Plants that make compressed air and nitrogen lose money in branches that nobody measures. Their maintenance teams need an insertion thermal gas mass flowmeter for DN150 lines: a probe in the pipe, with a display and field wiring on top. It comes on its own short length of pipe, ready to weld in, and must stand unaided on a bench for calibration.

The line can't be emptied for service. One fitter must be able to take the probe out of the gas, shut the opening, clean the probe and put it back to the same depth and direction. For that time the plant can lower the line to 3 bar gauge. Afterwards the line may return to full pressure, with the probe in or out. The installer opens the wiring side in dusty, wet rooms and must not expose the electronics.

| Item | Target or limit |
|---|---|
| Volume | 3,000 a year |
| Factory cost | €450 at most |
| Line | DN150, 168 mm outside, butt-welded |
| Pressure | PN 25: 25 bar, tested at 37.5 bar |
| Gas | dry air or nitrogen, -10 to 130 °C |
| Room air | -10 to 40 °C |
| Flow | 50 to 6,500 normal m³/h |
| Hand force in service, at the middle of the hold | 150 N at most |
| Headroom above the pipe's axis, probe out of the gas | 950 mm at most |
| Mass with its pipe | 8 kg at most |
| Display, turned to face the reader after welding in | through 300° or more |
| Supply | 24 V DC, 20 W at most |
| Enclosure | IP65 |
| Field cable entries | M20 x 1.5 |

# The design

**What pressure does to a sliding probe**

Service under pressure shapes everything. The line pushes a probe of 18 mm diameter outwards with 2.5 MPa x 254 mm² = 636 N at 25 bar, but with only 76 N at 3 bar. A fitter can hold the second force and not the first.

A jack screw would allow service at full pressure. Two 12 mm rods 500 mm long weigh 0.9 kg, nearly all the mass I have spare, and the frame, screw and crank would burden a €450 meter. I leave it out. The probe is moved by hand, and the nameplate limits this to 4 bar, where the thrust is 100 N.

**One bore, from pipe to gland**

A welded base, a ball valve and a compression gland stand in line. The probe slides through all three. Valve size sets stem size:

- A DN15 valve with a 15 mm bore leaves a stem of about 12.5 mm. The gas speed at which vortices shake it falls with the square of the diameter, to less than half.
- A DN25 valve invites a 22.5 mm stem. Its thrust at 3 bar is 119 N, which leaves little of the 150 N for seal friction.
- A bore of 20.5 mm takes an 18 x 3 mm stem and a 19.5 mm guard, with 0.5 mm clear all round.

The pipe's hole is 23 mm, and a cone in the base leads the rising guard into the narrower bore.

**A stop that can't be forgotten**

The guard round the sensors is wider than the stem. Its rim meets the roof of a chamber in the gland body on a ring of 18.1 to 19.5 mm, or 41 mm². At 636 N that is 15 MPa. A tether could do the same, but someone can leave it off.

The chamber is 63 mm deep and swallows the whole 62 mm guard. The probe lifts 188 mm, and its end then clears the shut ball by 4 mm. The guard screws onto the carrier and is pinned.

**Sealing and clamping are separate jobs**

A metal ferrule would seal and grip at once, but it bites the stem and stops sealing when eased. Here two FKM O-rings seal, squeezed 17.5%, whether the nut is tight or loose. A slit phosphor bronze collet grips in a 15° cone. At 30 N m on the greased M27 nut the thrust is 30 / (0.2 x 0.027) = 5.6 kN. With friction of 0.15 the collet holds 5.6 / tan 23.5° x 0.15 = 1.9 kN, three times the line's push.

The carrier is flush with the stem, and their weld is polished, because it lies under the lower O-ring when the probe is out.

**The valve**

The ball floats between two PTFE seats. The spindle goes in from inside, so its 12 mm shoulder can't pass the 9 mm bore. I allow 8 N m to break the ball free. Across the lever's flats, 5 x 8 mm at most, that makes at least 170 MPa in shear. Annealed 304 yields near 120 MPa in shear, so the spindle is 17-4PH.

The lever is cranked by 15 mm. This leaves 30 mm for fingers beside the gland's hexagon; a straight lever would leave 15 mm. A tab on it meets a cast stop at each end of its 90°.

With the gland off for cleaning, friction in the seats and packing alone would hold the lever, and a knock could let the line blow at the fitter. So the lever and a cast ear on the valve body have 7 mm holes that line up when the valve is shut. The plant's safety padlock goes through both; its shackle is 6 mm thick and 38 mm high inside. The play lets the lever back by about 5°, and the ball stays shut to nearly 9°.

Soft copper rings seal the G3/4 joints. At 60 N m, dry, the load is 60 / (0.3 x 0.0264) = 7.6 kN, or 110 MPa on the 69 mm² where nipple and ring meet, enough to make soft copper flow.

**Sensors in clean gas, set the same way each time**

Two bought platinum elements, a Pt20 heater and a Pt1000 reference, sit in 3 mm sheaths 7 mm apart across the flow, so the warm wake misses the reference. Their windings are centred 2.5 mm below the pipe's axis. Ticks every 10 mm on the stem give the depth. A pointer, seated in a dimple in line with the guard's slots, gives the direction.

The heater is held 30 K above the gas. Its supply is stepped down to 14 V by a switching converter: a linear drop at 0.5 A would turn 5 W into heat inside a closed head.

**Keeping the head cool and readable**

Between nut and neck 176 mm of stem lies bare, but for the pointer's collar. At 130 °C below and 40 °C above it conducts about 1.1 W. A 50 mm gap would pass nearly 4 W.

Turning the head on its own M24 x 1.5 thread would lift it 0.75 mm in half a turn, more than the 0.5 mm squeeze of its O-ring. So a separate swivel turns below that joint, held by four set screws. A pin stops it at 170° each way and saves the leads from being wound up.

A cast wall 3.5 mm thick parts the electronics from the field terminals, and the wires cross it in epoxy. A second potting in the neck backs up the sheaths: should one leak, gas stops there.

**How 3,000 a year are made**

Housing and covers are die cast in A380, turned and powder coated. Milling the housing would start from a billet of about 4 kg, and dies spread over several years cost far less than those chips. The casting asks for draft, cored holes and stock on the threads.

Valve body and cap are investment cast in 316 with 0.6 mm of stock on machined faces. Gland body, gland nut and neck adapter are turned from hexagon bar, so their flats are free. The lever is laser-cut and bent, with a PVC grip moulded on. Its padlock hole lies in the 35° slope, where a 7 mm hole cut in the flat sheet would pass only a 4 mm shackle, so it is milled after bending, in line with the spindle. The pipe is sawn tube with a 3 mm wall: a 7.1 mm wall would weigh 7 kg alone.

Bought are the sensors, glass, display, board connectors, O-rings, pins, screws, steel and nylon washers, the lever's nut, standoffs, cable gland and plug.

**Order of assembly**

1. Weld the foot and base to the pipe.
2. Build the valve: first seat, spindle from inside, ball, then the cap with the second seat. Add packing and lever, and screw it onto the base.
3. Weld sheaths to carrier, cement the sensors, and weld carrier and neck sleeve to the stem. The leads start 63 mm above the carrier's weld, out of its heat.
4. Slide collar, nut, collet and gland over the tip. Fit guard, pin and pointer.
5. Fit the adapter, pot the neck, and screw on the housing.
6. Fit the terminal board, pot the feedthrough, fit the other boards, and close the covers.
7. Screw the gland into the valve, pressure test, and calibrate.

**Check against the brief**

Three needs in the last list are missed: the gland's catch, its vent and the base's pad are not yet in the model that follows, and each of them holds up its release. They share the 1.1 kg of mass still spare.

| Target | Verdict |
|---|---|
| 3,000 a year | not shown; the processes suit it, but the hours for welding, assembly and calibration have to be worked out |
| €450 | not costed; hand withdrawal, castings and hexagon bar serve it, but parts and labour must be priced before release |
| DN150, 168 mm | met |
| 25 bar, test 37.5 bar | to be tested; the pipe's hoop stress is 2.5 x 165 / 6 = 69 MPa, 103 MPa in the test |
| Gas -10 to 130 °C | to be tested; designed for -20 to 150 °C |
| Room air -10 to 40 °C | to be tested; the heater's transistor is estimated at 130 °C in 45 °C air |
| 50 to 6,500 normal m³/h | to be tested; 0.5 to 100 normal m/s is 37 to 7,420 |
| 150 N by hand | to be tested; 8 N m is 118 N at mid-grip, the probe needs 76 N plus seal friction; at 150 N the nut's 30 N m takes a spanner held 0.2 m out, the gland's 60 N m one held 0.4 m out |
| same depth and direction | to be tested; at working depth the stem's seventh tick from above meets the nut's top, and the pointer is lined up with the pipe |
| 950 mm headroom | met, 827 mm; 839 mm as the gland leaves the valve for cleaning |
| 8 kg | met, 6.9 kg |
| stands unaided | to be tested, on a foot 128 mm across |
| 300° | met, 340° |
| 24 V, 20 W | to be tested; 8 W expected |
| IP65 | to be tested; O-rings or flat seals at every opening |
| M20 x 1.5 | met, two entries |

**What I accept, and what must still change**

- The nut must never be eased at full pressure. The probe would hit its stop with 636 N x 0.188 m = 120 J, and nothing but the nameplate prevents it. The gland needs a spring catch that holds the stem when the nut is eased and lets go only while the probe is pushed inwards, which a hand can do against 100 N but not 636 N; its strength and cost have to be worked out.
- Vortices meet the stem's first mode near 24 m/s, by estimate. Full flow at 130 °C reaches that speed below about 4.5 bar. I estimate 35 MPa in the stem, still to be tested; the fatigue of the stem and its carrier's weld at this resonance has to be worked out before release.
- Nothing makes the fitter hang the padlock on the shut lever. Without it, a knock can still let the line blow at the fitter while the gland is off. This stays open: the buyer has yet to say whether the plants' lock-out rules enforce it. If they don't, the lever needs a latch that springs in by itself when shut.
- Shutting the ball traps gas at line pressure in the gland, and nothing lets it out before the gland is unscrewed. The gland body needs a vent screw below its O-rings.
- The window's ring has no shoulder to stop on, so the fitter must count a fifth of a turn.
- The head mustn't be pulled sideways: with the probe out, 150 N at its top puts 150 x 0.743 = 111 N m on the base's weld to a 3 mm pipe wall, which I haven't proved. The pipe needs a reinforcing pad welded round the base, its size worked out for this moment and 25 bar together. The same pull bends the stem at the nut with 150 x 0.57 = 86 N m, or 187 MPa; annealed 316L yields near 170 MPa, and the base's thread comes close to that, so stem and base are made from cold-drawn 316L, which yields above 300 MPa. Welding softens it only near the seams: at the base's foot, where the pull makes about 120 MPa, and at the stem's ends, clear of the nut.

design.py (build123d, millimetres) builds the pieces and their assembly, and ends with product, the parts list, where each made piece names the folder of its shop programs. Its other words: bodies: what moves as one, the first standing still; joins: how the copies of a body hold; joints: a tree, each at 0 in the pose drawn; after: joints that move first; holds_by: the pair that keeps a setting, or hand, or load; stops: copies that meet at the end of a range; order: each copy with the way it comes from, and how far; show: about six seconds of the product at work; comes_out: pulls right out; along: threaded on before the wire is fixed; in_place: wound, tied or threaded where it sits; yearly: how many are made in a year; spec: the ratings, loads, sizes and flows of such a product; turn: leaves its place by turning; harnesses: wires and cables with their ends, holds and runs, cut to length. Part 1 of 2:

FILE: design.py
"""Insertion thermal gas mass flowmeter with its hot-tap valve, on a DN150 spool."""
from functools import cache
from math import cos, degrees, radians, sin, sqrt, tan

from build123d import *


# Outlines (_OUT) and bores (_IN) of round pieces are lists of (diameter, z).
CUT, FLIP = Mode.SUBTRACT, Rot(180, 0, 0)
FRONT, REAR, LEFT, RIGHT = Rot(90, 0, 0), Rot(0, 0, 180) * Rot(90, 0, 0), Rot(0, -90, 0), Rot(0, 90, 0)
STOCK = 0.6  # on the machined faces of castings
CORD, CORD_W = 2, 2.8  # the O-rings' cord and their grooves' width

# Threads: major diameter, pitch
PORT_M, PORT_P = 26.44, 1.814  # ISO 228 G3/4
CAP_M, CAP_P = 35, 1.5
PACK_M, PACK_P = 14, 1
SPINDLE_M, SPINDLE_P = 8, 1.25
GLAND_M, GLAND_P = 27, 1.5
GUARD_M, GUARD_P = 16, 1
POINTER_M, POINTER_P = 8, 1
NECK_M, NECK_P = 24, 1.5
ENTRY_M, ENTRY_P = 20, 1.5  # IEC 60423 M20 cable entry
COVER_M, COVER_P = 98, 1.5
RING_M, RING_P = 74, 1


def hex_blank(flats, z0, z1):
    """The turned outline round a hexagon, chamfered at both ends."""
    corners, edge = round(1.16 * flats, 1), round(0.055 * flats, 1)
    return [(flats - 1, z0), (corners, z0 + edge), (corners, z1 - edge), (flats - 1, z1)]


# Spool
FOOT_D, FOOT_T = 128, 4
WELD_SLOT_L, WELD_SLOT_W, WELD_SLOT_X = 40, 14, 30
PIPE_D, PIPE_WALL, PIPE_L, PIPE_HOLE = 168, 3, 245, 23  # DN150 butt-weld ends, within the tolerance of ISO 1127
PIPE_Z = FOOT_T + PIPE_D / 2

# Ball valve: z along the bore and x along the spindle, from the ball's centre
BALL_Z, VALVE_TURN = 236, -75
BORE = 20.5
BALL_D, BALL_L, BALL_SLOT_W, BALL_SLOT_X = 32, 24, 4.1, 12.5
SEAT_D, SEAT_FACE, SEAT_BACK = 28, 10.5, 14.5
PORT_CORE, PORT_DEPTH, PORT_THREAD_L = 24.5, 14, 11.2
NOSE_D, NOSE_LAND_D, JOINT_SEAL_D, JOINT_SEAL_BORE, JOINT_SEAL_T = 24, 23, 24, 21, 2
VALVE_AF, VALVE_HEX_D, BELLY_D, BAND_D = 30, 33, 40, 42
BODY_TOP, BELLY_TOP, BAND_TOP, SPLIT_Z, CAP_RIM, CAP_HEX, CAP_END = 31, 17, -14, -19, -23, -26, -36
CAVITY_TOP, CAP_TOP, CAP_GASKET_D, CAP_GASKET_T = 9.5, -8, 38.5, 1
BODY_FLOOR, CAP_FLOOR = BODY_TOP - PORT_DEPTH, CAP_END + PORT_DEPTH
BODY_END = SPLIT_Z + 0.2  # the cap is drawn finger-tight; home, it has squeezed gasket and seats by this gap
BODY_IN = [(CAP_GASKET_D + 0.3, BODY_END), (CAP_GASKET_D + 0.3, SPLIT_Z + CAP_GASKET_T), (CAP_M, SPLIT_Z + CAP_GASKET_T),
           (CAP_M, CAP_TOP + 1), (CAP_M - CAP_P, CAP_TOP + 1), (CAP_M - CAP_P, CAVITY_TOP), (SEAT_D + 0.1, CAVITY_TOP),
           (SEAT_D + 0.1, SEAT_BACK), (BORE, SEAT_BACK), (BORE, BODY_FLOOR), (PORT_CORE, BODY_FLOOR),
           (PORT_CORE, BODY_TOP - PORT_THREAD_L), (PORT_M, BODY_TOP - PORT_THREAD_L), (PORT_M, BODY_TOP)]
CAP_IN = [(PORT_M, CAP_END), (PORT_M, CAP_END + PORT_THREAD_L), (PORT_CORE, CAP_END + PORT_THREAD_L), (PORT_CORE, CAP_FLOOR),
          (BORE, CAP_FLOOR), (BORE, -SEAT_BACK), (SEAT_D + 0.1, -SEAT_BACK), (SEAT_D + 0.1, -SEAT_FACE), (SEAT_D + 2.5, CAP_TOP)]
CAP_OUT = [(CAP_M, SPLIT_Z), (CAP_M, CAP_TOP - 1), (CAP_M - 2, CAP_TOP)]
CAP_RELIEF = (CAP_M - 2, SPLIT_Z, SPLIT_Z + 2.5)
BONNET_D, BONNET_TOP, STOP_T, STOP_REACH, STOP_POST_L, STOP_TOP = 20, 30, 5.5, 16.5, 5.5, 37  # the stops clear the packing nut's socket
BADGE_X, BADGE_W, BADGE_H = 21, 24, 23  # cast pad round the bonnet

# Spindle and lever: z along the spindle, from the ball's centre
TANG_W, TANG_TIP, THRUST_D, THRUST_Z0, THRUST_Z1, THRUST_T = 4, 13, 12, 16.5, 18, 1
SPINDLE_D, SPINDLE_FLATS, SPINDLE_TOP = 9, 5, 45
PACKING_Z0, PACKING_Z1, PACK_THREAD_Z, TAKE_UP = 21, 24, 24.5, 1.5  # the box is smooth below its thread
PACK_AF, PACK_HEX, PACK_TOP, PACK_BORE = 16, BONNET_TOP + TAKE_UP, 35, 9.1
LEVER_Z, LEVER_T, LEVER_W, LEVER_HUB, LEVER_L = 35.5, 3, 18, 19, 104
LEVER_KNEE, LEVER_RISE, LEVER_ANGLE = 15, 15, 35
LEVER_ELBOW = LEVER_KNEE + LEVER_RISE / tan(radians(LEVER_ANGLE))
TAB_W, TAB_X, TAB_END = 11, -13, 24
GRIP_W, GRIP_T, GRIP_FROM = 21, 6, 30
PADLOCK_X, PADLOCK_HOLE, EAR_W, EAR_T = 24, 7, 14, 11  # the holes in lever and body line up when the valve is shut; the lever's is milled after bending
SPINDLE_OUT = [(THRUST_D, TANG_TIP), (THRUST_D, THRUST_Z1), (SPINDLE_D - 0.06, THRUST_Z1), (SPINDLE_D - 0.06, LEVER_Z),
               (SPINDLE_M, LEVER_Z), (SPINDLE_M, SPINDLE_TOP - 0.8), (SPINDLE_M - 1.6, SPINDLE_TOP)]
PACK_NOSE_D = PACK_M - PACK_P - 0.1
PACK_OUT = [(PACK_NOSE_D, PACKING_Z1), (PACK_NOSE_D, PACK_THREAD_Z + TAKE_UP), (PACK_M, PACK_THREAD_Z + TAKE_UP + 0.3), (PACK_M, PACK_HEX),
            *hex_blank(PACK_AF, PACK_HEX, PACK_TOP)]
PACK_RELIEF = (PACK_M - 1.4, PACK_HEX - 1.5, PACK_HEX)

# Weld base: z from the pipe's axis
BASE_D, BASE_FOOT = 27, 82
BASE_TOP = BALL_Z + CAP_FLOOR - JOINT_SEAL_T - PIPE_Z
NIPPLE_L = 16
BASE_OUT = [(BASE_D, BASE_FOOT), (BASE_D, BASE_TOP - NIPPLE_L - 1), (PORT_M, BASE_TOP - NIPPLE_L), (PORT_M, BASE_TOP - 2),
            (NOSE_D, BASE_TOP - 1), (NOSE_LAND_D, BASE_TOP)]
BASE_IN = [(PIPE_HOLE + 1, BASE_FOOT), (BORE, BASE_FOOT + 7), (BORE, BASE_TOP)]  # the cone leads the rising guard in

# Compression gland: z from the tip of its nipple
GLAND_Z = BALL_Z + BODY_FLOOR + JOINT_SEAL_T
GLAND_AF, GLAND_HEX_TOP, GLAND_TOP, HEX_TURN = 32, 69, 84, 35
CHAMBER_L, GUIDE_D, GLAND_GROOVE_D, GLAND_RINGS = 63, 18.1, 21.3, (70, 74.5)
NUT_Z0, NUT_ROOF, NUT_Z1, NUT_THREAD_L, NUT_HOLE = 73, 88.5, 92, 13, 18.5
CONE_D, CONE_Z, CONE_ANGLE = 22.5, 78, 15
COLLET_Z, COLLET_KNEE, COLLET_BORE, COLLET_SLIT = 79, 85, 17.92, 2.5
CONE_END_D, COLLET_TIP_D, COLLET_D = (CONE_D + 2 * (z - GLAND_TOP) * tan(radians(CONE_ANGLE)) for z in (CONE_Z, COLLET_Z, COLLET_KNEE))
COLLET_OUT = [(COLLET_TIP_D, COLLET_Z), (COLLET_D, COLLET_KNEE), (COLLET_D, NUT_ROOF)]
GLAND_OUT = [(NOSE_LAND_D, 0), (NOSE_D, 1), (PORT_M, 2), (PORT_M, NIPPLE_L), *hex_blank(GLAND_AF, NIPPLE_L, GLAND_HEX_TOP),
             (GLAND_M, GLAND_HEX_TOP), (GLAND_M, GLAND_TOP - 1), (GLAND_M - 2, GLAND_TOP)]
GLAND_IN = [(JOINT_SEAL_BORE, 0), (BORE, 1), (BORE, CHAMBER_L), (GUIDE_D, CHAMBER_L), (GUIDE_D, CONE_Z), (CONE_END_D, CONE_Z),
            (CONE_D, GLAND_TOP)]
GLAND_GROOVES = [(GLAND_GROOVE_D, z - CORD_W / 2, z + CORD_W / 2) for z in GLAND_RINGS]
NIPPLE_RELIEF, GLAND_RELIEF = (NOSE_D, NIPPLE_L - 3, NIPPLE_L), (GLAND_M - 2, GLAND_HEX_TOP, GLAND_HEX_TOP + 3)
NUT_OUT = hex_blank(GLAND_AF, NUT_Z0, NUT_Z1)
NUT_IN = [(GLAND_M, NUT_Z0), (GLAND_M, NUT_Z0 + NUT_THREAD_L), (GLAND_M - GLAND_P, NUT_Z0 + NUT_THREAD_L),
          (GLAND_M - GLAND_P, NUT_ROOF), (NUT_HOLE, NUT_ROOF), (NUT_HOLE, NUT_Z1)]

# Probe tip: z from the guard's end
TIP_Z, TIP_L = 68, 69  # the sensors lie on the pipe's axis
STEM_D, STEM_WALL, STEM_L, STEM_SOCKET = 18, 3, 392, 13
GUARD_D, GUARD_L, GUARD_THREAD_L, GUARD_SLOT_W, GUARD_SLOT_L, GUARD_SLOT_Z = 19.5, 62, 11, 12, 42, 27
GUARD_PIN_D, GUARD_PIN_L, GUARD_PIN_Z = 2, 18, 56
SHEATH_D, SHEATH_WALL, SHEATH_Y, SHEATH_Z0, PLUG_L = 3, 0.5, 3.5, 11, 1.5
SENSOR_D, SENSOR_L, SHEATH_L = 1.8, 120, 120  # the leads begin 63 above the stem's weld, out of its heat
CARRIER_Z0, CARRIER_Z1, STEM_SPIGOT = GUARD_L - 10, TIP_L + 4, STEM_SOCKET - 0.05
CARRIER_OUT = [(GUARD_M - 1.4, CARRIER_Z0), (GUARD_M, CARRIER_Z0 + 0.7), (GUARD_M, GUARD_L), (STEM_D - 1, GUARD_L), (STEM_D, GUARD_L + 1.5),
               (STEM_D, TIP_L), (STEM_SPIGOT, TIP_L), (STEM_SPIGOT, CARRIER_Z1 - 0.5), (STEM_SPIGOT - 1, CARRIER_Z1)]
CARRIER_RELIEF = (GUARD_M - 1.4, GUARD_L - 2, GUARD_L)
GUARD_OUT = [(GUARD_D - 1.6, 0), (GUARD_D, 2), (GUARD_D, GUARD_L)]
GUARD_IN = [(GUARD_M - GUARD_P, 0), (GUARD_M - GUARD_P, GUARD_L - GUARD_THREAD_L), (GUARD_M, GUARD_L - GUARD_THREAD_L), (GUARD_M, GUARD_L)]
STEM_SOCKET_L = CARRIER_Z1 - TIP_L + 0.5
TICK_FIRST, TICK_PITCH, TICKS, TICK_W, TICK_L, TICK_DEPTH = 30, 10, 25, 0.4, 4, 0.01  # depth scale on the downstream side
LIFT = GLAND_Z + CHAMBER_L - TIP_Z - GUARD_L
DROP = round(TIP_Z - PIPE_Z + sqrt((PIPE_D / 2 - PIPE_WALL) ** 2 - (GUARD_OUT[0][0] / 2) ** 2), 1)

# Flow pointer
COLLAR_Z, COLLAR_D, COLLAR_T, COLLAR_BORE = 515, 40, 13, 18.1
POINTER_D, POINTER_L, POINTER_STUD, POINTER_FLATS, POINTER_FLAT_L = 8, 90, 13, 7, 28
DIMPLE_D, DIMPLE_DEPTH = 5, 1.5
DIMPLE = Pos(STEM_D / 2, 0, COLLAR_Z - TIP_Z - TIP_L) * RIGHT
COLLAR_OUT = [(COLLAR_D - 2, -COLLAR_T / 2), (COLLAR_D, 1 - COLLAR_T / 2), (COLLAR_D, COLLAR_T / 2 - 1), (COLLAR_D - 2, COLLAR_T / 2)]
POINTER_OUT = [(DIMPLE_D - 0.1, -DIMPLE_DEPTH), (DIMPLE_D - 0.1, 0.2), (POINTER_D, 1.5), (POINTER_D, POINTER_L - 0.5), (POINTER_D - 1, POINTER_L)]

# Swivel neck: z from the seam between sleeve and adapter
SWIVEL_Z, SLEEVE_D, SLEEVE_END_D, SLEEVE_END, SLEEVE_CONE = 559, 35, 24, -35.5, -27
JOURNAL_D, SWIVEL_D, SWIVEL_L, WIREWAY_D = 24, 22, 26.5, 10
SET_SCREW_Z, SET_SCREW_L, SET_SCREWS = -17, 8, 4
ADAPTER_AF, ADAPTER_HEX, ADAPTER_SEAT, ADAPTER_TOP = 41, 5, 27, 43
STEM_TOP = TIP_Z + TIP_L + STEM_L - SWIVEL_Z
SWIVEL_RING_Z = -23.5  # it seals inboard of the set screws
SCREW_GROOVE = (18.5, SET_SCREW_Z - 2.6, SET_SCREW_Z + 2.6)
RING_GROOVE = (19, SWIVEL_RING_Z - CORD_W / 2, SWIVEL_RING_Z + CORD_W / 2)
HEAD_TURN, STOP_PIN_D, STOP_PIN_L, STOP_PIN_TOP = 170, 3, 10, 7.5  # the adapter's pin runs in a track in the sleeve's face
TRACK_R, TRACK_W, TRACK_DEPTH = (JOURNAL_D + SLEEVE_D) / 4, 3.2, 3
TRACK_ARC = HEAD_TURN - degrees((TRACK_W - STOP_PIN_D) / 2 / TRACK_R)
SLEEVE_OUT = [(SLEEVE_END_D, SLEEVE_END), (SLEEVE_END_D, SLEEVE_END + 1.5), (SLEEVE_D, SLEEVE_CONE), (SLEEVE_D, -0.5), (SLEEVE_D - 1, 0)]
SLEEVE_IN = [(STEM_D + 0.1, SLEEVE_END), (STEM_D + 0.1, STEM_TOP), (STEM_D - 2 * STEM_WALL, STEM_TOP),
             (STEM_D - 2 * STEM_WALL, -SWIVEL_L - 0.5), (SWIVEL_D, -SWIVEL_L - 0.5), (SWIVEL_D, SET_SCREW_Z - 4.5),
             (JOURNAL_D, SET_SCREW_Z - 2.8), (JOURNAL_D, -0.5), (JOURNAL_D + 1, 0)]
ADAPTER_OUT = [(SWIVEL_D - 1, -SWIVEL_L), (SWIVEL_D - 0.06, 0.5 - SWIVEL_L), (SWIVEL_D - 0.06, SET_SCREW_Z),
               (JOURNAL_D - 0.06, SET_SCREW_Z), (JOURNAL_D - 0.06, 0), (SLEEVE_D - 1, 0), (SLEEVE_D, 0.5),
               (SLEEVE_D, ADAPTER_HEX), *hex_blank(ADAPTER_AF, ADAPTER_HEX, ADAPTER_SEAT), (NECK_M, ADAPTER_SEAT),
               (NECK_M, ADAPTER_TOP - 1), (NECK_M - 2, ADAPTER_TOP)]
CUP_D, CUP_FLOOR, BUNG_T, LEADS_D = 14, 16, 2, 2.6
CUP_GROOVE = (CUP_D + 2.5, 20, 25)  # it keys the potting against line pressure, should a sheath leak

# Housing: from the middle of its axis; each of the four frames has z out of that face
HEAD_Z, BARREL_D, HALF = 673, 104, 51
NECK_D, NECK_END = 34, SWIVEL_Z + ADAPTER_SEAT - HEAD_Z
ENTRY_X, ENTRY_Y, ENTRY_Z, ENTRY_BOSS_D, ENTRY_SPOT_D = 45, 22, 37.5, 30.5, 32
ENTRY_THREAD_L, ENTRY_DEPTH, ENTRY_CORE_END, ENTRY_PAD_X, ENTRY_PAD_Z = 15, 18, 14, 33.5, 25
PAD_X, PAD_L, PAD_H = 53.5, 90, 33
PLATE_L, PLATE_H, PLATE_T, PLATE_HOLES = 88, 31, 0.5, [(y, z) for y in (-40, 40) for z in (-12, 12)]
EARTH_X, EARTH_Y, EARTH_Z, EARTH_W = 49, 34, -33, 12
LOCK_R, RIB_W = 56.8, 8
LUG_Y, LUG_Z, LUG_D, LUG_T = 26, -75, 22, 6
WALL_Y0, WALL_Y1, ROOM_D, ROOM_FLOOR_D = 6, 9.5, 95.8, 93.6
POST_R, POST_D, POST_H = 35, 8, 8
FRONT_POSTS = [(POST_R * cos(radians(a)), POST_R * sin(radians(a))) for a in (90, 210, 330)]
REAR_POSTS = [(x, -y) for x, y in FRONT_POSTS]
FEED_AT, FEED_D, FEED_HOLE, FEED_FLOOR, FEED_TOP, BUNDLE_D = (-30, 0), 10, 6, 7.5, 16, 3.2  # on the rear frame
FEED_CUP = [(FEED_D, FEED_FLOOR), (FEED_D + 1, FEED_TOP)]
MOUTH_THREAD_L, NECK_THREAD_L = 14, 19
MOUTH_D, MOUTH_L, LEAD_IN_D, LEAD_IN_L = 98.4, 4.6, 99.5, 1.5  # it squeezes the cover's greased O-ring by 15%
MOUTH_IN = [(COVER_M - COVER_P, HALF - MOUTH_THREAD_L - 3), (COVER_M - COVER_P, HALF - MOUTH_THREAD_L), (COVER_M, HALF - MOUTH_THREAD_L),
            (COVER_M, HALF - MOUTH_L), (MOUTH_D, HALF - MOUTH_L), (MOUTH_D, HALF - LEAD_IN_L), (LEAD_IN_D, HALF)]
NECK_SEAT_D, NECK_SEAT_L, NECK_RUN_OUT, NECK_ROOF = 29.5, 1.5, 4, -49.5  # the O-ring is squeezed between faces
NECK_IN = [(NECK_SEAT_D, NECK_END), (NECK_SEAT_D, NECK_END + NECK_SEAT_L), (NECK_M + 0.7, NECK_END + NECK_SEAT_L),
           (NECK_M + 0.7, NECK_END + NECK_RUN_OUT), (NECK_M, NECK_END + NECK_RUN_OUT), (NECK_M, NECK_END + NECK_THREAD_L),
           (NECK_M - NECK_P, NECK_END + NECK_THREAD_L), (NECK_M - NECK_P, NECK_END + NECK_THREAD_L + 3)]
ENTRIES = [Pos(-ENTRY_X, ENTRY_Y, ENTRY_Z) * LEFT, Pos(ENTRY_X, ENTRY_Y, ENTRY_Z) * RIGHT]
LOCKS = [end * Pos(0, -LOCK_R, HALF) for end in (FRONT, REAR)]
POSTS = [FRONT * Pos(*at, POST_H - WALL_Y0) for at in FRONT_POSTS] + [REAR * Pos(*at, WALL_Y1 + POST_H) for at in REAR_POSTS]
PLATE_SCREWS = [Pos(-PAD_X, y, z) * LEFT for y, z in PLATE_HOLES]
EARTH = Pos(-EARTH_X, EARTH_Y, EARTH_Z) * LEFT
TAPPED = {2: (1.6, 3.1, 3.8), 3: (2.5, 7, 8.5), 4: (3.3, 9.2, 10.5)}  # thread: drill, thread's depth, hole's depth

# Covers: z outward from the face that seats on the housing
RIM_D, RIM_L, SPIGOT_L, SPIGOT_BORE = 108, 13, 13, 91
RIBS, NOTCH_W, NOTCH_R, FLUTE_W, FLUTE_DEPTH = 48, 5.5, 52.5, 2, 1.8
FRONT_L, CROWN_D, CROWN_R, BEZEL_D, SIGHT_D, SIGHT_Z = 46, 99, 7, 84, 56, 36
WRENCH_W, WRENCH_DEPTH, WRENCH_ANGLE = 13, 6, -22.5
REAR_L, REAR_FACE_D, REAR_WALL, REAR_SLOT_DEPTH = 20, 82, 4, 4
LIP_Z, WINDOW_BOSS_D, WINDOW_BOSS_Z, GUTTER_Z = 34, 80, 21.5, 38
WINDOW_D, WINDOW_T, GASKET_T, GASKET_BORE, RING_T, RING_BORE, RING_SLOT_W, RING_SLOT_DEPTH = 70, 5, 1, 60, 6, 64, 5, 2
WINDOW_Z, SLIP_D, SLIP_T = LIP_Z - 0.8 * GASKET_T - WINDOW_T, 72.5, 0.5
RING_SEAT = WINDOW_Z - SLIP_T  # the ring is turned a fifth of a turn past contact, whatever the glass's thickness
POCKET_Z = WINDOW_Z + 0.8  # the glass stands proud of its pocket, so that the ring clamps nothing else
RING_OUT = [(RING_M - 1.4, 0), (RING_M, 0.7), (RING_M, RING_T - 1.5), (RING_M - 1.4, RING_T - 1), (RING_M - 1.4, RING_T)]
SPIGOT_OUT = [(COVER_M - 2, -SPIGOT_L), (COVER_M, 1 - SPIGOT_L), (COVER_M, 0)]
COVER_GROOVE = (95, -MOUTH_L, CORD_W - MOUTH_L)
POCKET_IN = [(RING_M, WINDOW_BOSS_Z), (RING_M, POCKET_Z - 1), (RING_M - RING_P, POCKET_Z - 1), (RING_M - RING_P, POCKET_Z),
             (WINDOW_D + 0.4, POCKET_Z), (WINDOW_D + 0.4, LIP_Z)]

# Electronics: z on the front frame, the terminal board on the rear one
BOARD_D, BOARD_T, BOARD_HOLE, BOARD_FLAT, BOARD_NOTCH = 80, 1.6, 3.2, 25, 16
LONG_STANDOFF, SHORT_STANDOFF = 40, 11
POWER_Z = POST_H - WALL_Y0 + LONG_STANDOFF
MAIN_Z = POWER_Z + BOARD_T + SHORT_STANDOFF
DISPLAY_Z = MAIN_Z + BOARD_T + SHORT_STANDOFF
TERMINAL_Z = WALL_Y1 + POST_H
PIN_PITCH, PIN_HOLE, HEADER_T = 2.54, 1, 2.5
LOWER_LINK, UPPER_LINK = (-32, 4), (32, 4)  # 2 x 5 pins from board to board
LCD_W, LCD_H, LCD_T, LCD_PINS, LCD_PIN_Y = 48, 36, 8, 8, 16
VIEW_W, VIEW_H, FACEPLATE_D, FACEPLATE_T = 40, 24, 62, 1
ENTRY_SEAL_T = 1


def turned(*steps, mode=Mode.ADD):
    """Revolves (diameter, z) steps about z, at each current location."""
    with BuildPart() as body:
        with BuildSketch(Plane.XZ):
            Polygon((0, steps[0][1]), *[(d / 2, z) for d, z in steps], (0, steps[-1][1]), align=None)
        revolve()
    add(body.part, mode=mode)


def rod(d, z0, z1, mode=Mode.ADD):
    turned((d, z0), (d, z1), mode=mode)


def tube(d, bore, z0, z1):
    with BuildPart() as body:
        rod(d, z0, z1)
        rod(bore, z0, z1, CUT)
    return body.part


def groove(d, z0, z1):
    add(tube(d + 10, d, z0, z1), mode=CUT)


def hexagon(flats, z0, z1, mode=Mode.INTERSECT, turn=0):
    with BuildPart() as prism:
        with BuildSketch(Plane.XY.offset(z0)):
            RegularPolygon(flats / 2, 6, major_radius=False, rotation=turn)
        extrude(amount=z1 - z0)
    add(prism.part, mode=mode)


def two_flats(across, z0, z1, turn=0):
    with Locations(*[Rot(0, 0, turn) * Pos(0, side * (across / 2 + 5), (z0 + z1) / 2) for side in (-1, 1)]):
        Box(20, 10, z1 - z0, mode=CUT)


def drafted(sketch, height, draft, mode=Mode.ADD):
    """Raises a sketch along z with draft, at each current location."""
    with BuildPart() as body:
        extrude(sketch, amount=height, taper=draft)
    add(body.part, mode=mode)


def tapped(m, *places):
    drill, thread, depth = TAPPED[m]
    with Locations(*places):
        turned((drill, -depth), (drill, -thread), (m, -thread), (m, 0), mode=CUT)


def make_foot():
    with BuildPart() as foot:
        with BuildSketch():
            Circle(FOOT_D / 2)
            with GridLocations(2 * WELD_SLOT_X, 0, 2, 1):
                SlotOverall(WELD_SLOT_L, WELD_SLOT_W, mode=CUT)
        extrude(amount=FOOT_T)
    return foot.part


def make_pipe():
    with BuildPart() as pipe:
        add(tube(PIPE_D, PIPE_D - 2 * PIPE_WALL, -PIPE_L / 2, PIPE_L / 2), rotation=(0, 90, 0))
        rod(PIPE_HOLE, 0, PIPE_D, CUT)
    return pipe.part


def make_weld_base():
    with BuildPart() as base:
        turned(*BASE_OUT)
        turned(*BASE_IN, mode=CUT)
        Cylinder(PIPE_D / 2, PIPE_L, rotation=(0, 90, 0), mode=CUT)  # saddle
    return base.part


def valve_body_casting():
    with BuildPart() as body:
        rod(VALVE_HEX_D, BELLY_TOP, BODY_TOP + STOCK)
        hexagon(VALVE_AF, BELLY_TOP, BODY_TOP + STOCK, turn=30)
        turned((BAND_D, BODY_END - STOCK), (BAND_D, BAND_TOP), (BELLY_D, BAND_TOP + 1.5), (BELLY_D, BELLY_TOP))
        fillet(body.edges().filter_by_position(Axis.Z, BELLY_TOP, BELLY_TOP).sort_by(SortBy.LENGTH)[-1], 2)
        with BuildSketch(Plane.YZ):
            RectangleRounded(BADGE_W, BADGE_H, 3)
        extrude(amount=BADGE_X)
        fillet(body.faces().sort_by(Axis.X)[-1].edges(), 0.8)
        with Locations(RIGHT):
            rod(BONNET_D, 0, BONNET_TOP)
        for length, top in ((STOP_REACH, BONNET_TOP), (STOP_POST_L, STOP_TOP)):  # the lever's two stops, and their posts
            with BuildSketch(Plane.YZ):
                with Locations(((TAB_W + STOP_T) / 2, length / 2 - STOP_REACH)):
                    RectangleRounded(STOP_T, length, 0.8)
                with Locations((length / 2 - STOP_REACH, (TAB_W + STOP_T) / 2)):
                    RectangleRounded(length, STOP_T, 0.8)
            extrude(amount=top)
        with BuildSketch(Plane.YZ.offset(BONNET_TOP - EAR_T)):  # ear for the padlock, under the shut lever
            with Locations((PADLOCK_X / 2, 0)):
                SlotCenterToCenter(PADLOCK_X, EAR_W)
            with Locations((PADLOCK_X, 0)):
                Circle(PADLOCK_HOLE / 2, mode=CUT)
        extrude(amount=EAR_T)
        cavity, seat, bore, port = (d - 2 * STOCK for d in (CAP_M - CAP_P, SEAT_D, BORE, PORT_CORE))
        turned((cavity, BODY_END - STOCK), (cavity, CAVITY_TOP - STOCK), (seat, CAVITY_TOP - STOCK), (seat, SEAT_BACK - STOCK),
               (bore, SEAT_BACK - STOCK), (bore, BODY_FLOOR + STOCK), (port, BODY_FLOOR + STOCK), (port, BODY_TOP + STOCK), mode=CUT)
    return body.part


def make_valve_body():
    with BuildPart() as body:
        add(valve_body_casting())
        rod(3 * BONNET_TOP, BODY_END, BODY_TOP, Mode.INTERSECT)
        turned(*BODY_IN, mode=CUT)
        with Locations(RIGHT):  # thrust face, spindle bore, stuffing box
            turned((THRUST_D + 0.5, 0), (THRUST_D + 0.5, THRUST_Z1 + THRUST_T), (SPINDLE_D, THRUST_Z1 + THRUST_T), (SPINDLE_D, PACKING_Z0),
                   (PACK_M - PACK_P, PACKING_Z0), (PACK_M - PACK_P, PACK_THREAD_Z), (PACK_M, PACK_THREAD_Z), (PACK_M, BONNET_TOP), mode=CUT)
    return body.part


def valve_cap_casting():
    with BuildPart() as cap:
        rod(VALVE_HEX_D, CAP_END - STOCK, CAP_HEX)
        hexagon(VALVE_AF, CAP_END - STOCK, CAP_HEX, turn=30)
        turned((VALVE_HEX_D + 1, CAP_HEX), (BAND_D + 2 * STOCK, CAP_RIM), (BAND_D + 2 * STOCK, SPLIT_Z + STOCK))
        rod(CAP_M + 2 * STOCK, SPLIT_Z, CAP_TOP + STOCK)
        port, bore, seat = (d - 2 * STOCK for d in (PORT_CORE, BORE, SEAT_D))
        turned((port, CAP_END - STOCK), (port, CAP_FLOOR - STOCK), (bore, CAP_FLOOR - STOCK), (bore, STOCK - SEAT_BACK),
               (seat, STOCK - SEAT_BACK), (seat, CAP_TOP + STOCK), mode=CUT)
    return cap.part


def make_valve_cap():
    with BuildPart() as cap:
        add(valve_cap_casting())
        turned((BAND_D, CAP_END), (BAND_D, SPLIT_Z), *CAP_OUT, mode=Mode.INTERSECT)
        groove(*CAP_RELIEF)
        turned(*CAP_IN, mode=CUT)
    return cap.part


def make_ball():
    with BuildPart() as ball:
        Sphere(BALL_D / 2)
        Cylinder(BALL_D, BALL_L, mode=Mode.INTERSECT)
        Cylinder(BORE / 2, BALL_D, mode=CUT)
        with Locations((BALL_SLOT_X + BALL_D / 2, 0, 0)):  # across the bore: shut, the ball floats along the tang onto its seat
            Box(BALL_D, BALL_D, BALL_SLOT_W, mode=CUT)
    return ball.part


def make_seat():
    with BuildPart() as seat:
        turned((SEAT_D, SEAT_FACE), (SEAT_D, SEAT_BACK - 0.4), (SEAT_D - 0.8, SEAT_BACK))
        rod(BORE, SEAT_FACE, SEAT_BACK, CUT)
        Sphere(BALL_D / 2, mode=CUT)
    return seat.part


def make_joint_seal():
    return tube(JOINT_SEAL_D, JOINT_SEAL_BORE, 0, JOINT_SEAL_T)  # 60 N m puts 110 MPa on the nipple's land; drawn uncrushed


def make_cap_gasket():
    return tube(CAP_GASKET_D, CAP_M + 0.3, 0, CAP_GASKET_T)


def make_thrust_washer():
    return tube(THRUST_D, SPINDLE_D + 0.2, 0, THRUST_T)


def make_packing():
    return tube(PACK_M - PACK_P, SPINDLE_D - 0.06, 0, PACKING_Z1 - PACKING_Z0)


def make_spindle():
    with BuildPart() as spindle:
        turned(*SPINDLE_OUT)
        two_flats(TANG_W, TANG_TIP, THRUST_Z0, turn=90)
        two_flats(SPINDLE_FLATS, LEVER_Z, SPINDLE_TOP)
    return spindle.part


def make_packing_nut():
    with BuildPart() as nut:
        turned(*PACK_OUT)
        hexagon(PACK_AF, PACKING_Z1, PACK_TOP)
        groove(*PACK_RELIEF)
        rod(PACK_BORE, PACKING_Z1, PACK_TOP, CUT)
    return nut.part


def lever_line(end):
    """The middle of the lever's sheet, from its stop tab to x = end."""
    z = LEVER_Z + LEVER_T / 2
    with BuildLine(Plane.XZ) as line:
        FilletPolyline((TAB_X, TAB_END), (TAB_X, z), (LEVER_KNEE, z), (LEVER_ELBOW, z + LEVER_RISE), (end, z + LEVER_RISE), radius=1.5 * LEVER_T)
    return line.line


def lever_outline(tail, tip):
    with BuildSketch() as outline:
        with Locations((tip / 2 - LEVER_W / 4, 0)):
            SlotCenterToCenter(tip - LEVER_W / 2, LEVER_W)
        Circle(LEVER_HUB / 2)
        Rectangle(-tail, TAB_W, align=(Align.MAX, Align.CENTER))
        with Locations((PADLOCK_X, 0)):
            Circle(PADLOCK_HOLE / 2, mode=CUT)
        with BuildSketch(mode=CUT):
            Circle(SPINDLE_M / 2 + 0.1)
            Rectangle(LEVER_HUB, SPINDLE_FLATS + 0.1, mode=Mode.INTERSECT)
    return outline.sketch


def make_lever():
    with BuildPart() as lever:
        with BuildSketch(Plane((TAB_X, 0, TAB_END))):
            Rectangle(LEVER_T, 2 * LEVER_HUB)
        sweep(path=lever_line(LEVER_L + 1))
        extrude(lever_outline(-LEVER_HUB, LEVER_L), amount=2 * LEVER_Z, mode=Mode.INTERSECT)
    return lever.part


def make_grip():
    tip = (LEVER_L - LEVER_W / 2, 0, LEVER_Z + LEVER_T / 2 + LEVER_RISE)
    with BuildPart() as grip:
        with BuildSketch(Plane((TAB_X, 0, TAB_END))):
            SlotOverall(GRIP_W, GRIP_T, rotation=90)
        sweep(path=lever_line(tip[0]))
        with BuildSketch(Plane(tip, (0, 1, 0), (1, 0, 0))):
            SlotOverall(GRIP_W, GRIP_T)
            split(bisect_by=Plane.YZ)
        revolve(axis=Axis(tip, (0, 0, -1)), revolution_arc=180)
        split(bisect_by=Plane.YZ.offset(GRIP_FROM))
        add(make_lever(), mode=CUT)
    return grip.part


def make_gland_body():
    with BuildPart() as body:
        turned(*GLAND_OUT)
        hexagon(GLAND_AF, 0, GLAND_TOP)
        groove(*NIPPLE_RELIEF)
        groove(*GLAND_RELIEF)
        turned(*GLAND_IN, mode=CUT)
        for seat in GLAND_GROOVES:  # two O-rings seal the stem, whether the nut is tight or eased
            rod(*seat, CUT)
    return body.part


def make_collet():
    with BuildPart() as collet:  # the nut's flat roof drives it into the body's cone, which keeps it from turning; at 30 N m it holds 1.9 kN
        turned(*COLLET_OUT)
        rod(COLLET_BORE, COLLET_Z, NUT_ROOF, CUT)
        with Locations((COLLET_D / 2, 0, GLAND_TOP)):
            Box(COLLET_D, COLLET_SLIT, COLLET_D, mode=CUT)
    return collet.part


def make_gland_nut():
    with BuildPart() as nut:
        turned(*NUT_OUT)
        hexagon(GLAND_AF, NUT_Z0, NUT_Z1)
        turned(*NUT_IN, mode=CUT)
    return nut.part


def make_stem():
    with BuildPart() as tick:  # laser-marked, so that the O-rings pass over it
        add(tube(STEM_D + 1, STEM_D - 2 * TICK_DEPTH, 0, TICK_W))
        with Locations((STEM_D / 2, 0, 0)):
            Box(TICK_L, TICK_L, TICK_L, mode=Mode.INTERSECT)
    with BuildPart() as stem:
        add(tube(STEM_D, STEM_D - 2 * STEM_WALL, 0, STEM_L))
        rod(STEM_SOCKET, 0, STEM_SOCKET_L, CUT)
        with Locations(DIMPLE):
            rod(DIMPLE_D, -DIMPLE_DEPTH, 1, CUT)
        with Locations(*[(0, 0, TICK_FIRST + k * TICK_PITCH) for k in range(TICKS)]):
            add(tick.part, mode=CUT)
    return stem.part


def guard_pin_hole():
    with BuildPart() as hole, Locations(Pos(0, 0, GUARD_PIN_Z) * RIGHT):
        Cylinder(GUARD_PIN_D / 2, 2 * GUARD_D)
    return hole.part


def make_carrier():
    with BuildPart() as carrier:  # flush with the stem: with the guard unscrewed, the gland slides off for new O-rings
        turned(*CARRIER_OUT)
        groove(*CARRIER_RELIEF)
        with GridLocations(0, 2 * SHEATH_Y, 1, 2):
            rod(SHEATH_D + 0.05, CARRIER_Z0, CARRIER_Z1, CUT)
        add(guard_pin_hole(), mode=CUT)
    return carrier.part


def make_guard():
    with BuildPart() as guard:  # screwed home on a timed thread and pinned; its rim stands proud of the stem, so that the probe can't be blown out
        turned(*GUARD_OUT)
        turned(*GUARD_IN, mode=CUT)
        with BuildSketch(Plane.YZ), Locations((0, GUARD_SLOT_Z)):
            SlotOverall(GUARD_SLOT_L, GUARD_SLOT_W, rotation=90)
        extrude(amount=GUARD_D, both=True, mode=CUT)
        add(guard_pin_hole(), mode=CUT)
    return guard.part


def make_sheath():
    return tube(SHEATH_D, SHEATH_D - 2 * SHEATH_WALL, 0, SHEATH_L)


def make_sheath_tip():
    with BuildPart() as tip:
        turned((SHEATH_D, -PLUG_L), (SHEATH_D, 0), (SENSOR_D, 0), (SENSOR_D, PLUG_L))
    return tip.part


def make_collar():
    with BuildPart() as collar:
        turned(*COLLAR_OUT)
        Hole(COLLAR_BORE / 2)
        with Locations(RIGHT):
            rod(POINTER_M, 0, COLLAR_D, CUT)
    return collar.part


def make_pointer():
    with BuildPart() as pointer:  # its dog point seats in the stem's dimple, in line with the guard's slot
        turned(*POINTER_OUT)
        two_flats(POINTER_FLATS, POINTER_L - POINTER_FLAT_L, POINTER_L)
    return pointer.part


def make_neck_sleeve():
    with BuildPart() as sleeve:
        turned(*SLEEVE_OUT)
        turned(*SLEEVE_IN, mode=CUT)
        with PolarLocations(0, SET_SCREWS), Locations(Pos(0, 0, SET_SCREW_Z) * RIGHT):
            rod(5, SWIVEL_D / 4, SLEEVE_D, CUT)
        with BuildSketch():  # the stop pin's track
            with BuildLine(mode=Mode.PRIVATE):
                track = CenterArc((0, 0), TRACK_R, HEX_TURN - TRACK_ARC, 2 * TRACK_ARC)
            SlotArc(track.edge(), TRACK_W)
        extrude(amount=TRACK_DEPTH, both=True, mode=CUT)
    return sleeve.part


def make_neck_adapter():
    with BuildPart() as adapter:
        turned(*ADAPTER_OUT)
        hexagon(ADAPTER_AF, -SWIVEL_L, ADAPTER_TOP)
        groove(*SCREW_GROOVE)
        groove(*RING_GROOVE)
        Hole(WIREWAY_D / 2)
        rod(CUP_D, CUP_FLOOR, ADAPTER_TOP, CUT)
        rod(*CUP_GROOVE, CUT)
        with Locations((TRACK_R, 0, 0)):
            rod(STOP_PIN_D, 0, STOP_PIN_TOP, CUT)
    return adapter.part


def make_neck_bung():
    return tube(CUP_D + 0.3, LEADS_D, 0, BUNG_T)  # the potting's floor


def make_neck_potting():
    with BuildPart() as potting:  # in it the leads are etched, and bared and tinned over 5 mm, so that no gas creeps along them
        rod(CUP_D, CUP_FLOOR + BUNG_T, ADAPTER_TOP)
        rod(*CUP_GROOVE)
        rod(LEADS_D, CUP_FLOOR, ADAPTER_TOP, CUT)
    return potting.part


def room(floor):
    with BuildPart() as hollow:
        turned((ROOM_FLOOR_D, floor), (ROOM_D, HALF + STOCK))
        fillet(hollow.edges().sort_by(Axis.Z)[0], 1.5)
    return hollow.part


def terminal_room():
    with BuildSketch() as pads:  # they carry the entries' threads on inside the barrel
        with Locations((ENTRY_PAD_X, ENTRY_PAD_Z)):
            RectangleRounded(ENTRY_M, ENTRY_M, 2, align=Align.MIN)
        mirror(about=Plane.YZ)
    with BuildPart() as hollow:
        add(room(WALL_Y1))
        with Locations((0, 0, WALL_Y1 - 1)):
            drafted(pads.sketch, MOUTH_IN[0][1] - WALL_Y1 + 0.8, 1, CUT)
    return hollow.part


def housing_casting():
    """Parted on x = 0; slides form the two rooms and the neck's bore."""
    with BuildSketch() as pad:
        RectangleRounded(PAD_H, PAD_L, 1.5)
    with BuildSketch() as earth_boss:
        SlotCenterToCenter(2 * EARTH_W, EARTH_W)
    with BuildPart() as housing:
        Cylinder(BARREL_D / 2, 2 * (HALF + STOCK), rotation=(90, 0, -90))
        rod(NECK_D, NECK_END - STOCK, 0)
        fillet(housing.edges(Select.NEW), 1.2)
        with Locations(*ENTRIES):  # cable bosses
            turned((ENTRY_BOSS_D, -ENTRY_X), (ENTRY_BOSS_D - 1.6, STOCK))
        fillet(housing.edges(Select.NEW), 1.5)
        with Locations(LEFT * Pos(0, 0, PAD_X - 6)):
            drafted(pad.sketch, 6, 3)
        fillet(housing.edges(Select.NEW), 0.8)
        with Locations(EARTH * Pos(EARTH_W, 0, -20)):
            drafted(earth_boss.sketch, 20, 1.5)
        with BuildSketch(Plane.XZ), Locations((0, -LOCK_R + RIB_W / 2)):  # rib for the lock screws
            SlotCenterToCenter(RIB_W, RIB_W, rotation=90)
        extrude(amount=HALF + STOCK, both=True)
        fillet(housing.edges(Select.NEW), 1)
        with Locations(*[Pos(0, LUG_Y, LUG_Z) * side for side in (LEFT, RIGHT)]):  # tag lug
            turned((LUG_D, 0), (LUG_D - 0.4, LUG_T / 2))
        add([FRONT * room(-WALL_Y0), REAR * terminal_room()], mode=CUT)
        with Locations(*POSTS):
            turned((POST_D + 3, -POST_H), (POST_D + 1, 1 - POST_H), (POST_D, 0))
        with Locations(REAR * Pos(*FEED_AT)):
            turned((FEED_D + 7, WALL_Y1), (FEED_D + 6, FEED_TOP))
            turned((FEED_HOLE, WALL_Y0), (FEED_HOLE + 0.4, FEED_FLOOR), *FEED_CUP, mode=CUT)
        turned((NECK_M - 2.2, NECK_END - STOCK), (NECK_M - 3.6, NECK_ROOF), (WIREWAY_D - 1, NECK_ROOF), (WIREWAY_D - 2, NECK_ROOF + 6), mode=CUT)
        with Locations(EARTH):
            turned((2.5, -8), (3, 0), mode=CUT)
        with Locations(*ENTRIES):
            turned((ENTRY_M - 4.5, ENTRY_CORE_END - ENTRY_X), (ENTRY_M - 2.5, 2), mode=CUT)
    return housing.part


def make_housing():
    with BuildPart() as housing:
        add(housing_casting())
        Box(2 * BARREL_D, 2 * HALF, -2 * NECK_END, mode=Mode.INTERSECT)
        with Locations(FRONT, REAR):
            turned(*MOUTH_IN, mode=CUT)
        turned(*NECK_IN, mode=CUT)
        with Locations(*ENTRIES):
            turned((ENTRY_M - ENTRY_P, -ENTRY_DEPTH), (ENTRY_M - ENTRY_P, -ENTRY_THREAD_L), (ENTRY_M, -ENTRY_THREAD_L), (ENTRY_M, 0),
                   (ENTRY_SPOT_D, 0), (ENTRY_SPOT_D, 10), mode=CUT)
        tapped(4, *LOCKS, EARTH)
        tapped(3, *POSTS)
        tapped(2, *PLATE_SCREWS)
    return housing.part


def rib_places(gap):
    """The pattern round a cover, with gaps in line with the opening slot."""
    return [Rot(0, 0, WRENCH_ANGLE + k * 360 / RIBS) for k in range(RIBS) if gap < k % (RIBS // 2) < RIBS // 2 - gap]


def cover_shell(*crown):
    """Spigot and notched rim, as cast, under the given crown."""
    with BuildSketch() as notch:
        Rectangle(4, NOTCH_W)
    with BuildPart() as shell:
        turned((COVER_M + 1, -SPIGOT_L - STOCK), (COVER_M + 1.6, -STOCK), (RIM_D, -STOCK), (RIM_D - 0.6, RIM_L), (BARREL_D, RIM_L), *crown)
        fillet(shell.edges().sort_by(Axis.Z)[-1], CROWN_R)
        with Locations(*[turn * Pos(NOTCH_R + 2, 0, RIM_L) * FLIP for turn in rib_places(0)]):
            drafted(notch.sketch, RIM_L + 1, 1, CUT)
    return shell.part


def bar(length, width, top, depth):
    """A drafted strip across a cover, where the opening bar lies."""
    with BuildPart() as strip:
        with BuildSketch(Plane.XY.offset(top)):
            Rectangle(length, width, rotation=WRENCH_ANGLE)
        extrude(amount=-depth, taper=3)
    return strip.part


def machine_spigot():
    turned(*SPIGOT_OUT, (2 * RIM_D, 0), (2 * RIM_D, 2 * FRONT_L), mode=Mode.INTERSECT)
    groove(*COVER_GROOVE)


def front_cover_casting():
    flute = Plane((CROWN_D / 2 - CROWN_R, 0, FRONT_L - CROWN_R), (0, -1, 0), (-1, 0, 1))
    with BuildPart() as cutter:
        with BuildSketch(flute), Locations((0, CROWN_R + 0.4 - FLUTE_DEPTH)):
            Polygon((-FLUTE_W / 2, 0), (FLUTE_W / 2, 0), (FLUTE_W, 3), (-FLUTE_W, 3), align=None)
        extrude(amount=CROWN_R, both=True)
    with BuildPart() as cover:
        add(cover_shell((CROWN_D, FRONT_L)))
        turned((SPIGOT_BORE, -SPIGOT_L - STOCK), (SPIGOT_BORE - 2, GUTTER_Z - 1), (SPIGOT_BORE - 4, GUTTER_Z), (WINDOW_BOSS_D + 3, GUTTER_Z),
               (WINDOW_BOSS_D + 1, GUTTER_Z - 1), (WINDOW_BOSS_D, WINDOW_BOSS_Z), (RING_M - 1.8, WINDOW_BOSS_Z),
               (RING_M - 2.4, POCKET_Z - STOCK), (WINDOW_D - 0.4, POCKET_Z - STOCK), (WINDOW_D - 1, LIP_Z - STOCK),
               (SIGHT_D, LIP_Z - STOCK), (SIGHT_D + 0.4, SIGHT_Z), (BEZEL_D, FRONT_L), mode=CUT)
        with Locations(*rib_places(1)):
            add(cutter.part, mode=CUT)
        add(bar(RIM_D, WRENCH_W, FRONT_L, WRENCH_DEPTH), mode=CUT)
    return cover.part


def make_front_cover():
    with BuildPart() as cover:
        add(front_cover_casting())
        machine_spigot()
        turned(*POCKET_IN, mode=CUT)
    return cover.part


def rear_cover_casting():
    with BuildPart() as cover:
        add(cover_shell((REAR_FACE_D, REAR_L)))
        turned((SPIGOT_BORE, -SPIGOT_L - STOCK), (SPIGOT_BORE - 1.8, RIM_L - 2), (REAR_FACE_D - 2, REAR_L - REAR_WALL), mode=CUT)
        fillet(cover.edges(Select.LAST).filter_by(GeomType.CIRCLE).sort_by(Axis.Z)[-2:], 2)
        add(bar(SPIGOT_BORE - 1, WRENCH_W + 2 * REAR_WALL, REAR_L - REAR_WALL, REAR_SLOT_DEPTH))  # the wall behind the slot
        add(bar(RIM_D, WRENCH_W, REAR_L, REAR_SLOT_DEPTH), mode=CUT)
    return cover.part


def make_rear_cover():
    with BuildPart() as cover:
        add(rear_cover_casting())
        machine_spigot()
    return cover.part


def make_window_gasket():
    return tube(WINDOW_D, GASKET_BORE, 0, GASKET_T)


def make_slip_washer():
    return tube(SLIP_D, RING_BORE, 0, SLIP_T)  # the thread's core centres it


def make_window_ring():
    with BuildPart() as ring:
        turned(*RING_OUT)
        rod(RING_BORE, 0, RING_T, CUT)
        Box(2 * RING_M, RING_SLOT_W, 2 * RING_SLOT_DEPTH, mode=CUT)  # for the key
    return ring.part


def make_nameplate():
    with BuildPart() as plate:
        with BuildSketch():
            RectangleRounded(PLATE_L, PLATE_H, 1)
            with Locations(*PLATE_HOLES):
                Circle(1.2, mode=CUT)
        extrude(amount=PLATE_T)
    return plate.part


def make_faceplate():
    with BuildPart() as plate:
        with BuildSketch():
            Circle(FACEPLATE_D / 2)
            RectangleRounded(VIEW_W, VIEW_H, 1, mode=CUT)
        extrude(amount=FACEPLATE_T)
    return plate.part


def make_feedthrough_bung():
    return tube(FEED_D + 0.3, BUNDLE_D, 0, BUNG_T)  # the potting's floor


def make_feedthrough():
    with BuildPart() as potting:
        turned(*FEED_CUP)
        split(bisect_by=Plane.XY.offset(FEED_FLOOR + BUNG_T))
        rod(BUNDLE_D, FEED_FLOOR, FEED_TOP, CUT)
    return potting.part


def link_pins(x=0, y=0):
    return [(x + (i - 0.5) * PIN_PITCH, y + (2 - j) * PIN_PITCH) for j in range(5) for i in range(2)]


def lcd_pins():
    return [((k - (LCD_PINS - 1) / 2) * PIN_PITCH, LCD_PIN_Y) for k in range(LCD_PINS)]


def round_board(posts, pins, flat=0):
    """flat: 1 cuts the top off, -1 the bottom, to let wires past."""
    with BuildPart() as board:
        with BuildSketch():
            Circle(BOARD_D / 2)
            if flat:
                with Locations((0, flat * (BOARD_FLAT + BOARD_D / 2))):
                    Rectangle(BOARD_D, BOARD_D, mode=CUT)
            with Locations(*posts):
                Circle(BOARD_HOLE / 2, mode=CUT)
            for pin in pins:
                with Locations(pin):
                    Circle(PIN_HOLE / 2, mode=CUT)
        extrude(amount=BOARD_T)
    return board.part


def make_power_board():
    return round_board(FRONT_POSTS, link_pins(*LOWER_LINK), flat=-1)


def make_main_board():
    return round_board(FRONT_POSTS, link_pins(*LOWER_LINK) + link_pins(*UPPER_LINK))


def make_display_board():
    return round_board(FRONT_POSTS, link_pins(*UPPER_LINK) + lcd_pins())


def make_terminal_board():
    with BuildPart() as board:
        add(round_board(REAR_POSTS, [], flat=1))
        with BuildSketch(), Locations((FEED_AT[0] - BOARD_NOTCH / 2, FEED_AT[1])):  # notch over the feedthrough
            SlotCenterToCenter(BOARD_NOTCH, BOARD_NOTCH)
        extrude(amount=BOARD_T, mode=CUT)
    return board.part


# Bought parts
def make_sensor():
    with BuildPart() as sensor:  # platinum winding on the lowest 10 mm of a four-bore alumina rod
        rod(SENSOR_D, PLUG_L, PLUG_L + SENSOR_L)
    return sensor.part


def make_window():
    with BuildPart() as window:
        rod(WINDOW_D, 0, WINDOW_T)
    return window.part


def make_display():
    with BuildPart() as display:
        with Locations((0, 0, LCD_T / 2)):
            Box(LCD_W, LCD_H, LCD_T)
        with Locations(*lcd_pins()):
            Box(0.64, 0.64, 6)
    return display.part


def make_header():
    with BuildPart() as header:
        with Locations((0, 0, HEADER_T / 2)):
            Box(2 * PIN_PITCH, 5 * PIN_PITCH, HEADER_T)
        with Locations(*[(x, y, HEADER_T) for x, y in link_pins()]):
            Box(0.64, 0.64, 11)
    return header.part


def make_socket():
    with BuildPart() as socket:
        with Locations((0, 0, (HEADER_T + SHORT_STANDOFF) / 2)):
            Box(2 * PIN_PITCH, 5 * PIN_PITCH, SHORT_STANDOFF - HEADER_T)
        with Locations(*[(x, y, HEADER_T) for x, y in link_pins()]):
            Box(0.64, 0.64, 13, mode=CUT)
        with Locations(*[(x, y, SHORT_STANDOFF + 1.5) for x, y in link_pins()]):
            Box(0.6, 0.6, 3)
    return socket.part


def make_standoff(length):
    with BuildPart() as standoff:
        hexagon(5.5, 0, length, Mode.ADD)
        rod(3, -6, 0)
        rod(3, length - 6, length, CUT)
    return standoff.part


def make_cable_gland():
    with BuildPart() as gland:
        turned(*hex_blank(27, 0, 11))
        hexagon(27, 0, 11, turn=30)
        rod(ENTRY_M, -12, 0)
        turned((23, 11), (23, 41), (21, 41), (21, 42), (28, 44), (28, 48), (25, 50))
        turned((12, -12), (12, 28), (16, 28), (16, 40), (11, 40), (11, 48), (14, 50), mode=CUT)
    return gland.part


def make_cable_seal():
    with BuildPart() as seal:  # its skin is pierced when the field cable goes in
        rod(16, 28, 40)
        rod(8, 30, 40, CUT)
    return seal.part


def make_plug():
    with BuildPart() as plug:
        turned((ENTRY_M, -14), (ENTRY_M, 0), (25, 0), (25, 3.5), (24, 4))
        hexagon(10, -3.5, 4, CUT)
    return plug.part


@cache
def make_pan_screw(m, length):
    d, high = {2: (4, 1.6), 3: (5.6, 2.4), 4: (8, 3.1)}[m]
    with BuildPart() as screw:
        turned((m, -length), (m, 0), (d, 0), (d, high))
        fillet(screw.edges().sort_by(Axis.Z)[-1], high / 2)
        with Locations((0, 0, high)):
            Box(m, m / 5, high, mode=CUT)
            Box(m / 5, m, high, mode=CUT)
    return screw.part

def make_lock_screw():
    with BuildPart() as screw:
        turned((4, -8), (4, 0), (7, 0), (7, 3.6), (6.3, 4))
        hexagon(3, 1.8, 4, CUT)
    return screw.part


def make_set_screw():
    with BuildPart() as screw:
        turned((3.8, -SET_SCREW_L), (5, 0.6 - SET_SCREW_L), (5, 0))
        hexagon(2.5, -3.1, 0, CUT)
    return screw.part


def make_lever_nut():
    with BuildPart() as nut:
        turned(*hex_blank(13, 0, 4))
        hexagon(13, 0, 4)
        Hole(SPINDLE_M / 2)
    return nut.part


def make_spring_washer(d, bore, thick):
    with BuildPart() as washer:  # pressed flat
        add(tube(d, bore, 0, thick))
        with Locations(Location((d / 2, 0, thick / 2), (30, 0, 0))):
            Box(d, 0.5, d, mode=CUT)
    return washer.part


def make_spring_pin(d, length):
    with BuildPart() as pin:  # ISO 8752, as fitted
        turned((0.8 * d, -length), (d, 0.2 * d - length), (d, -0.2 * d), (0.8 * d, 0))
        Hole(0.3 * d)
        with Locations((0, -d / 2, -length / 2)):
            Box(0.12 * d, d, length, mode=CUT)
    return pin.part


@cache
def make_o_ring(bore):
    with BuildPart() as ring:
        Torus((bore + CORD) / 2, CORD / 2)
    return ring.part


VALVE = Pos(0, 0, BALL_Z) * Rot(0, 0, VALVE_TURN)
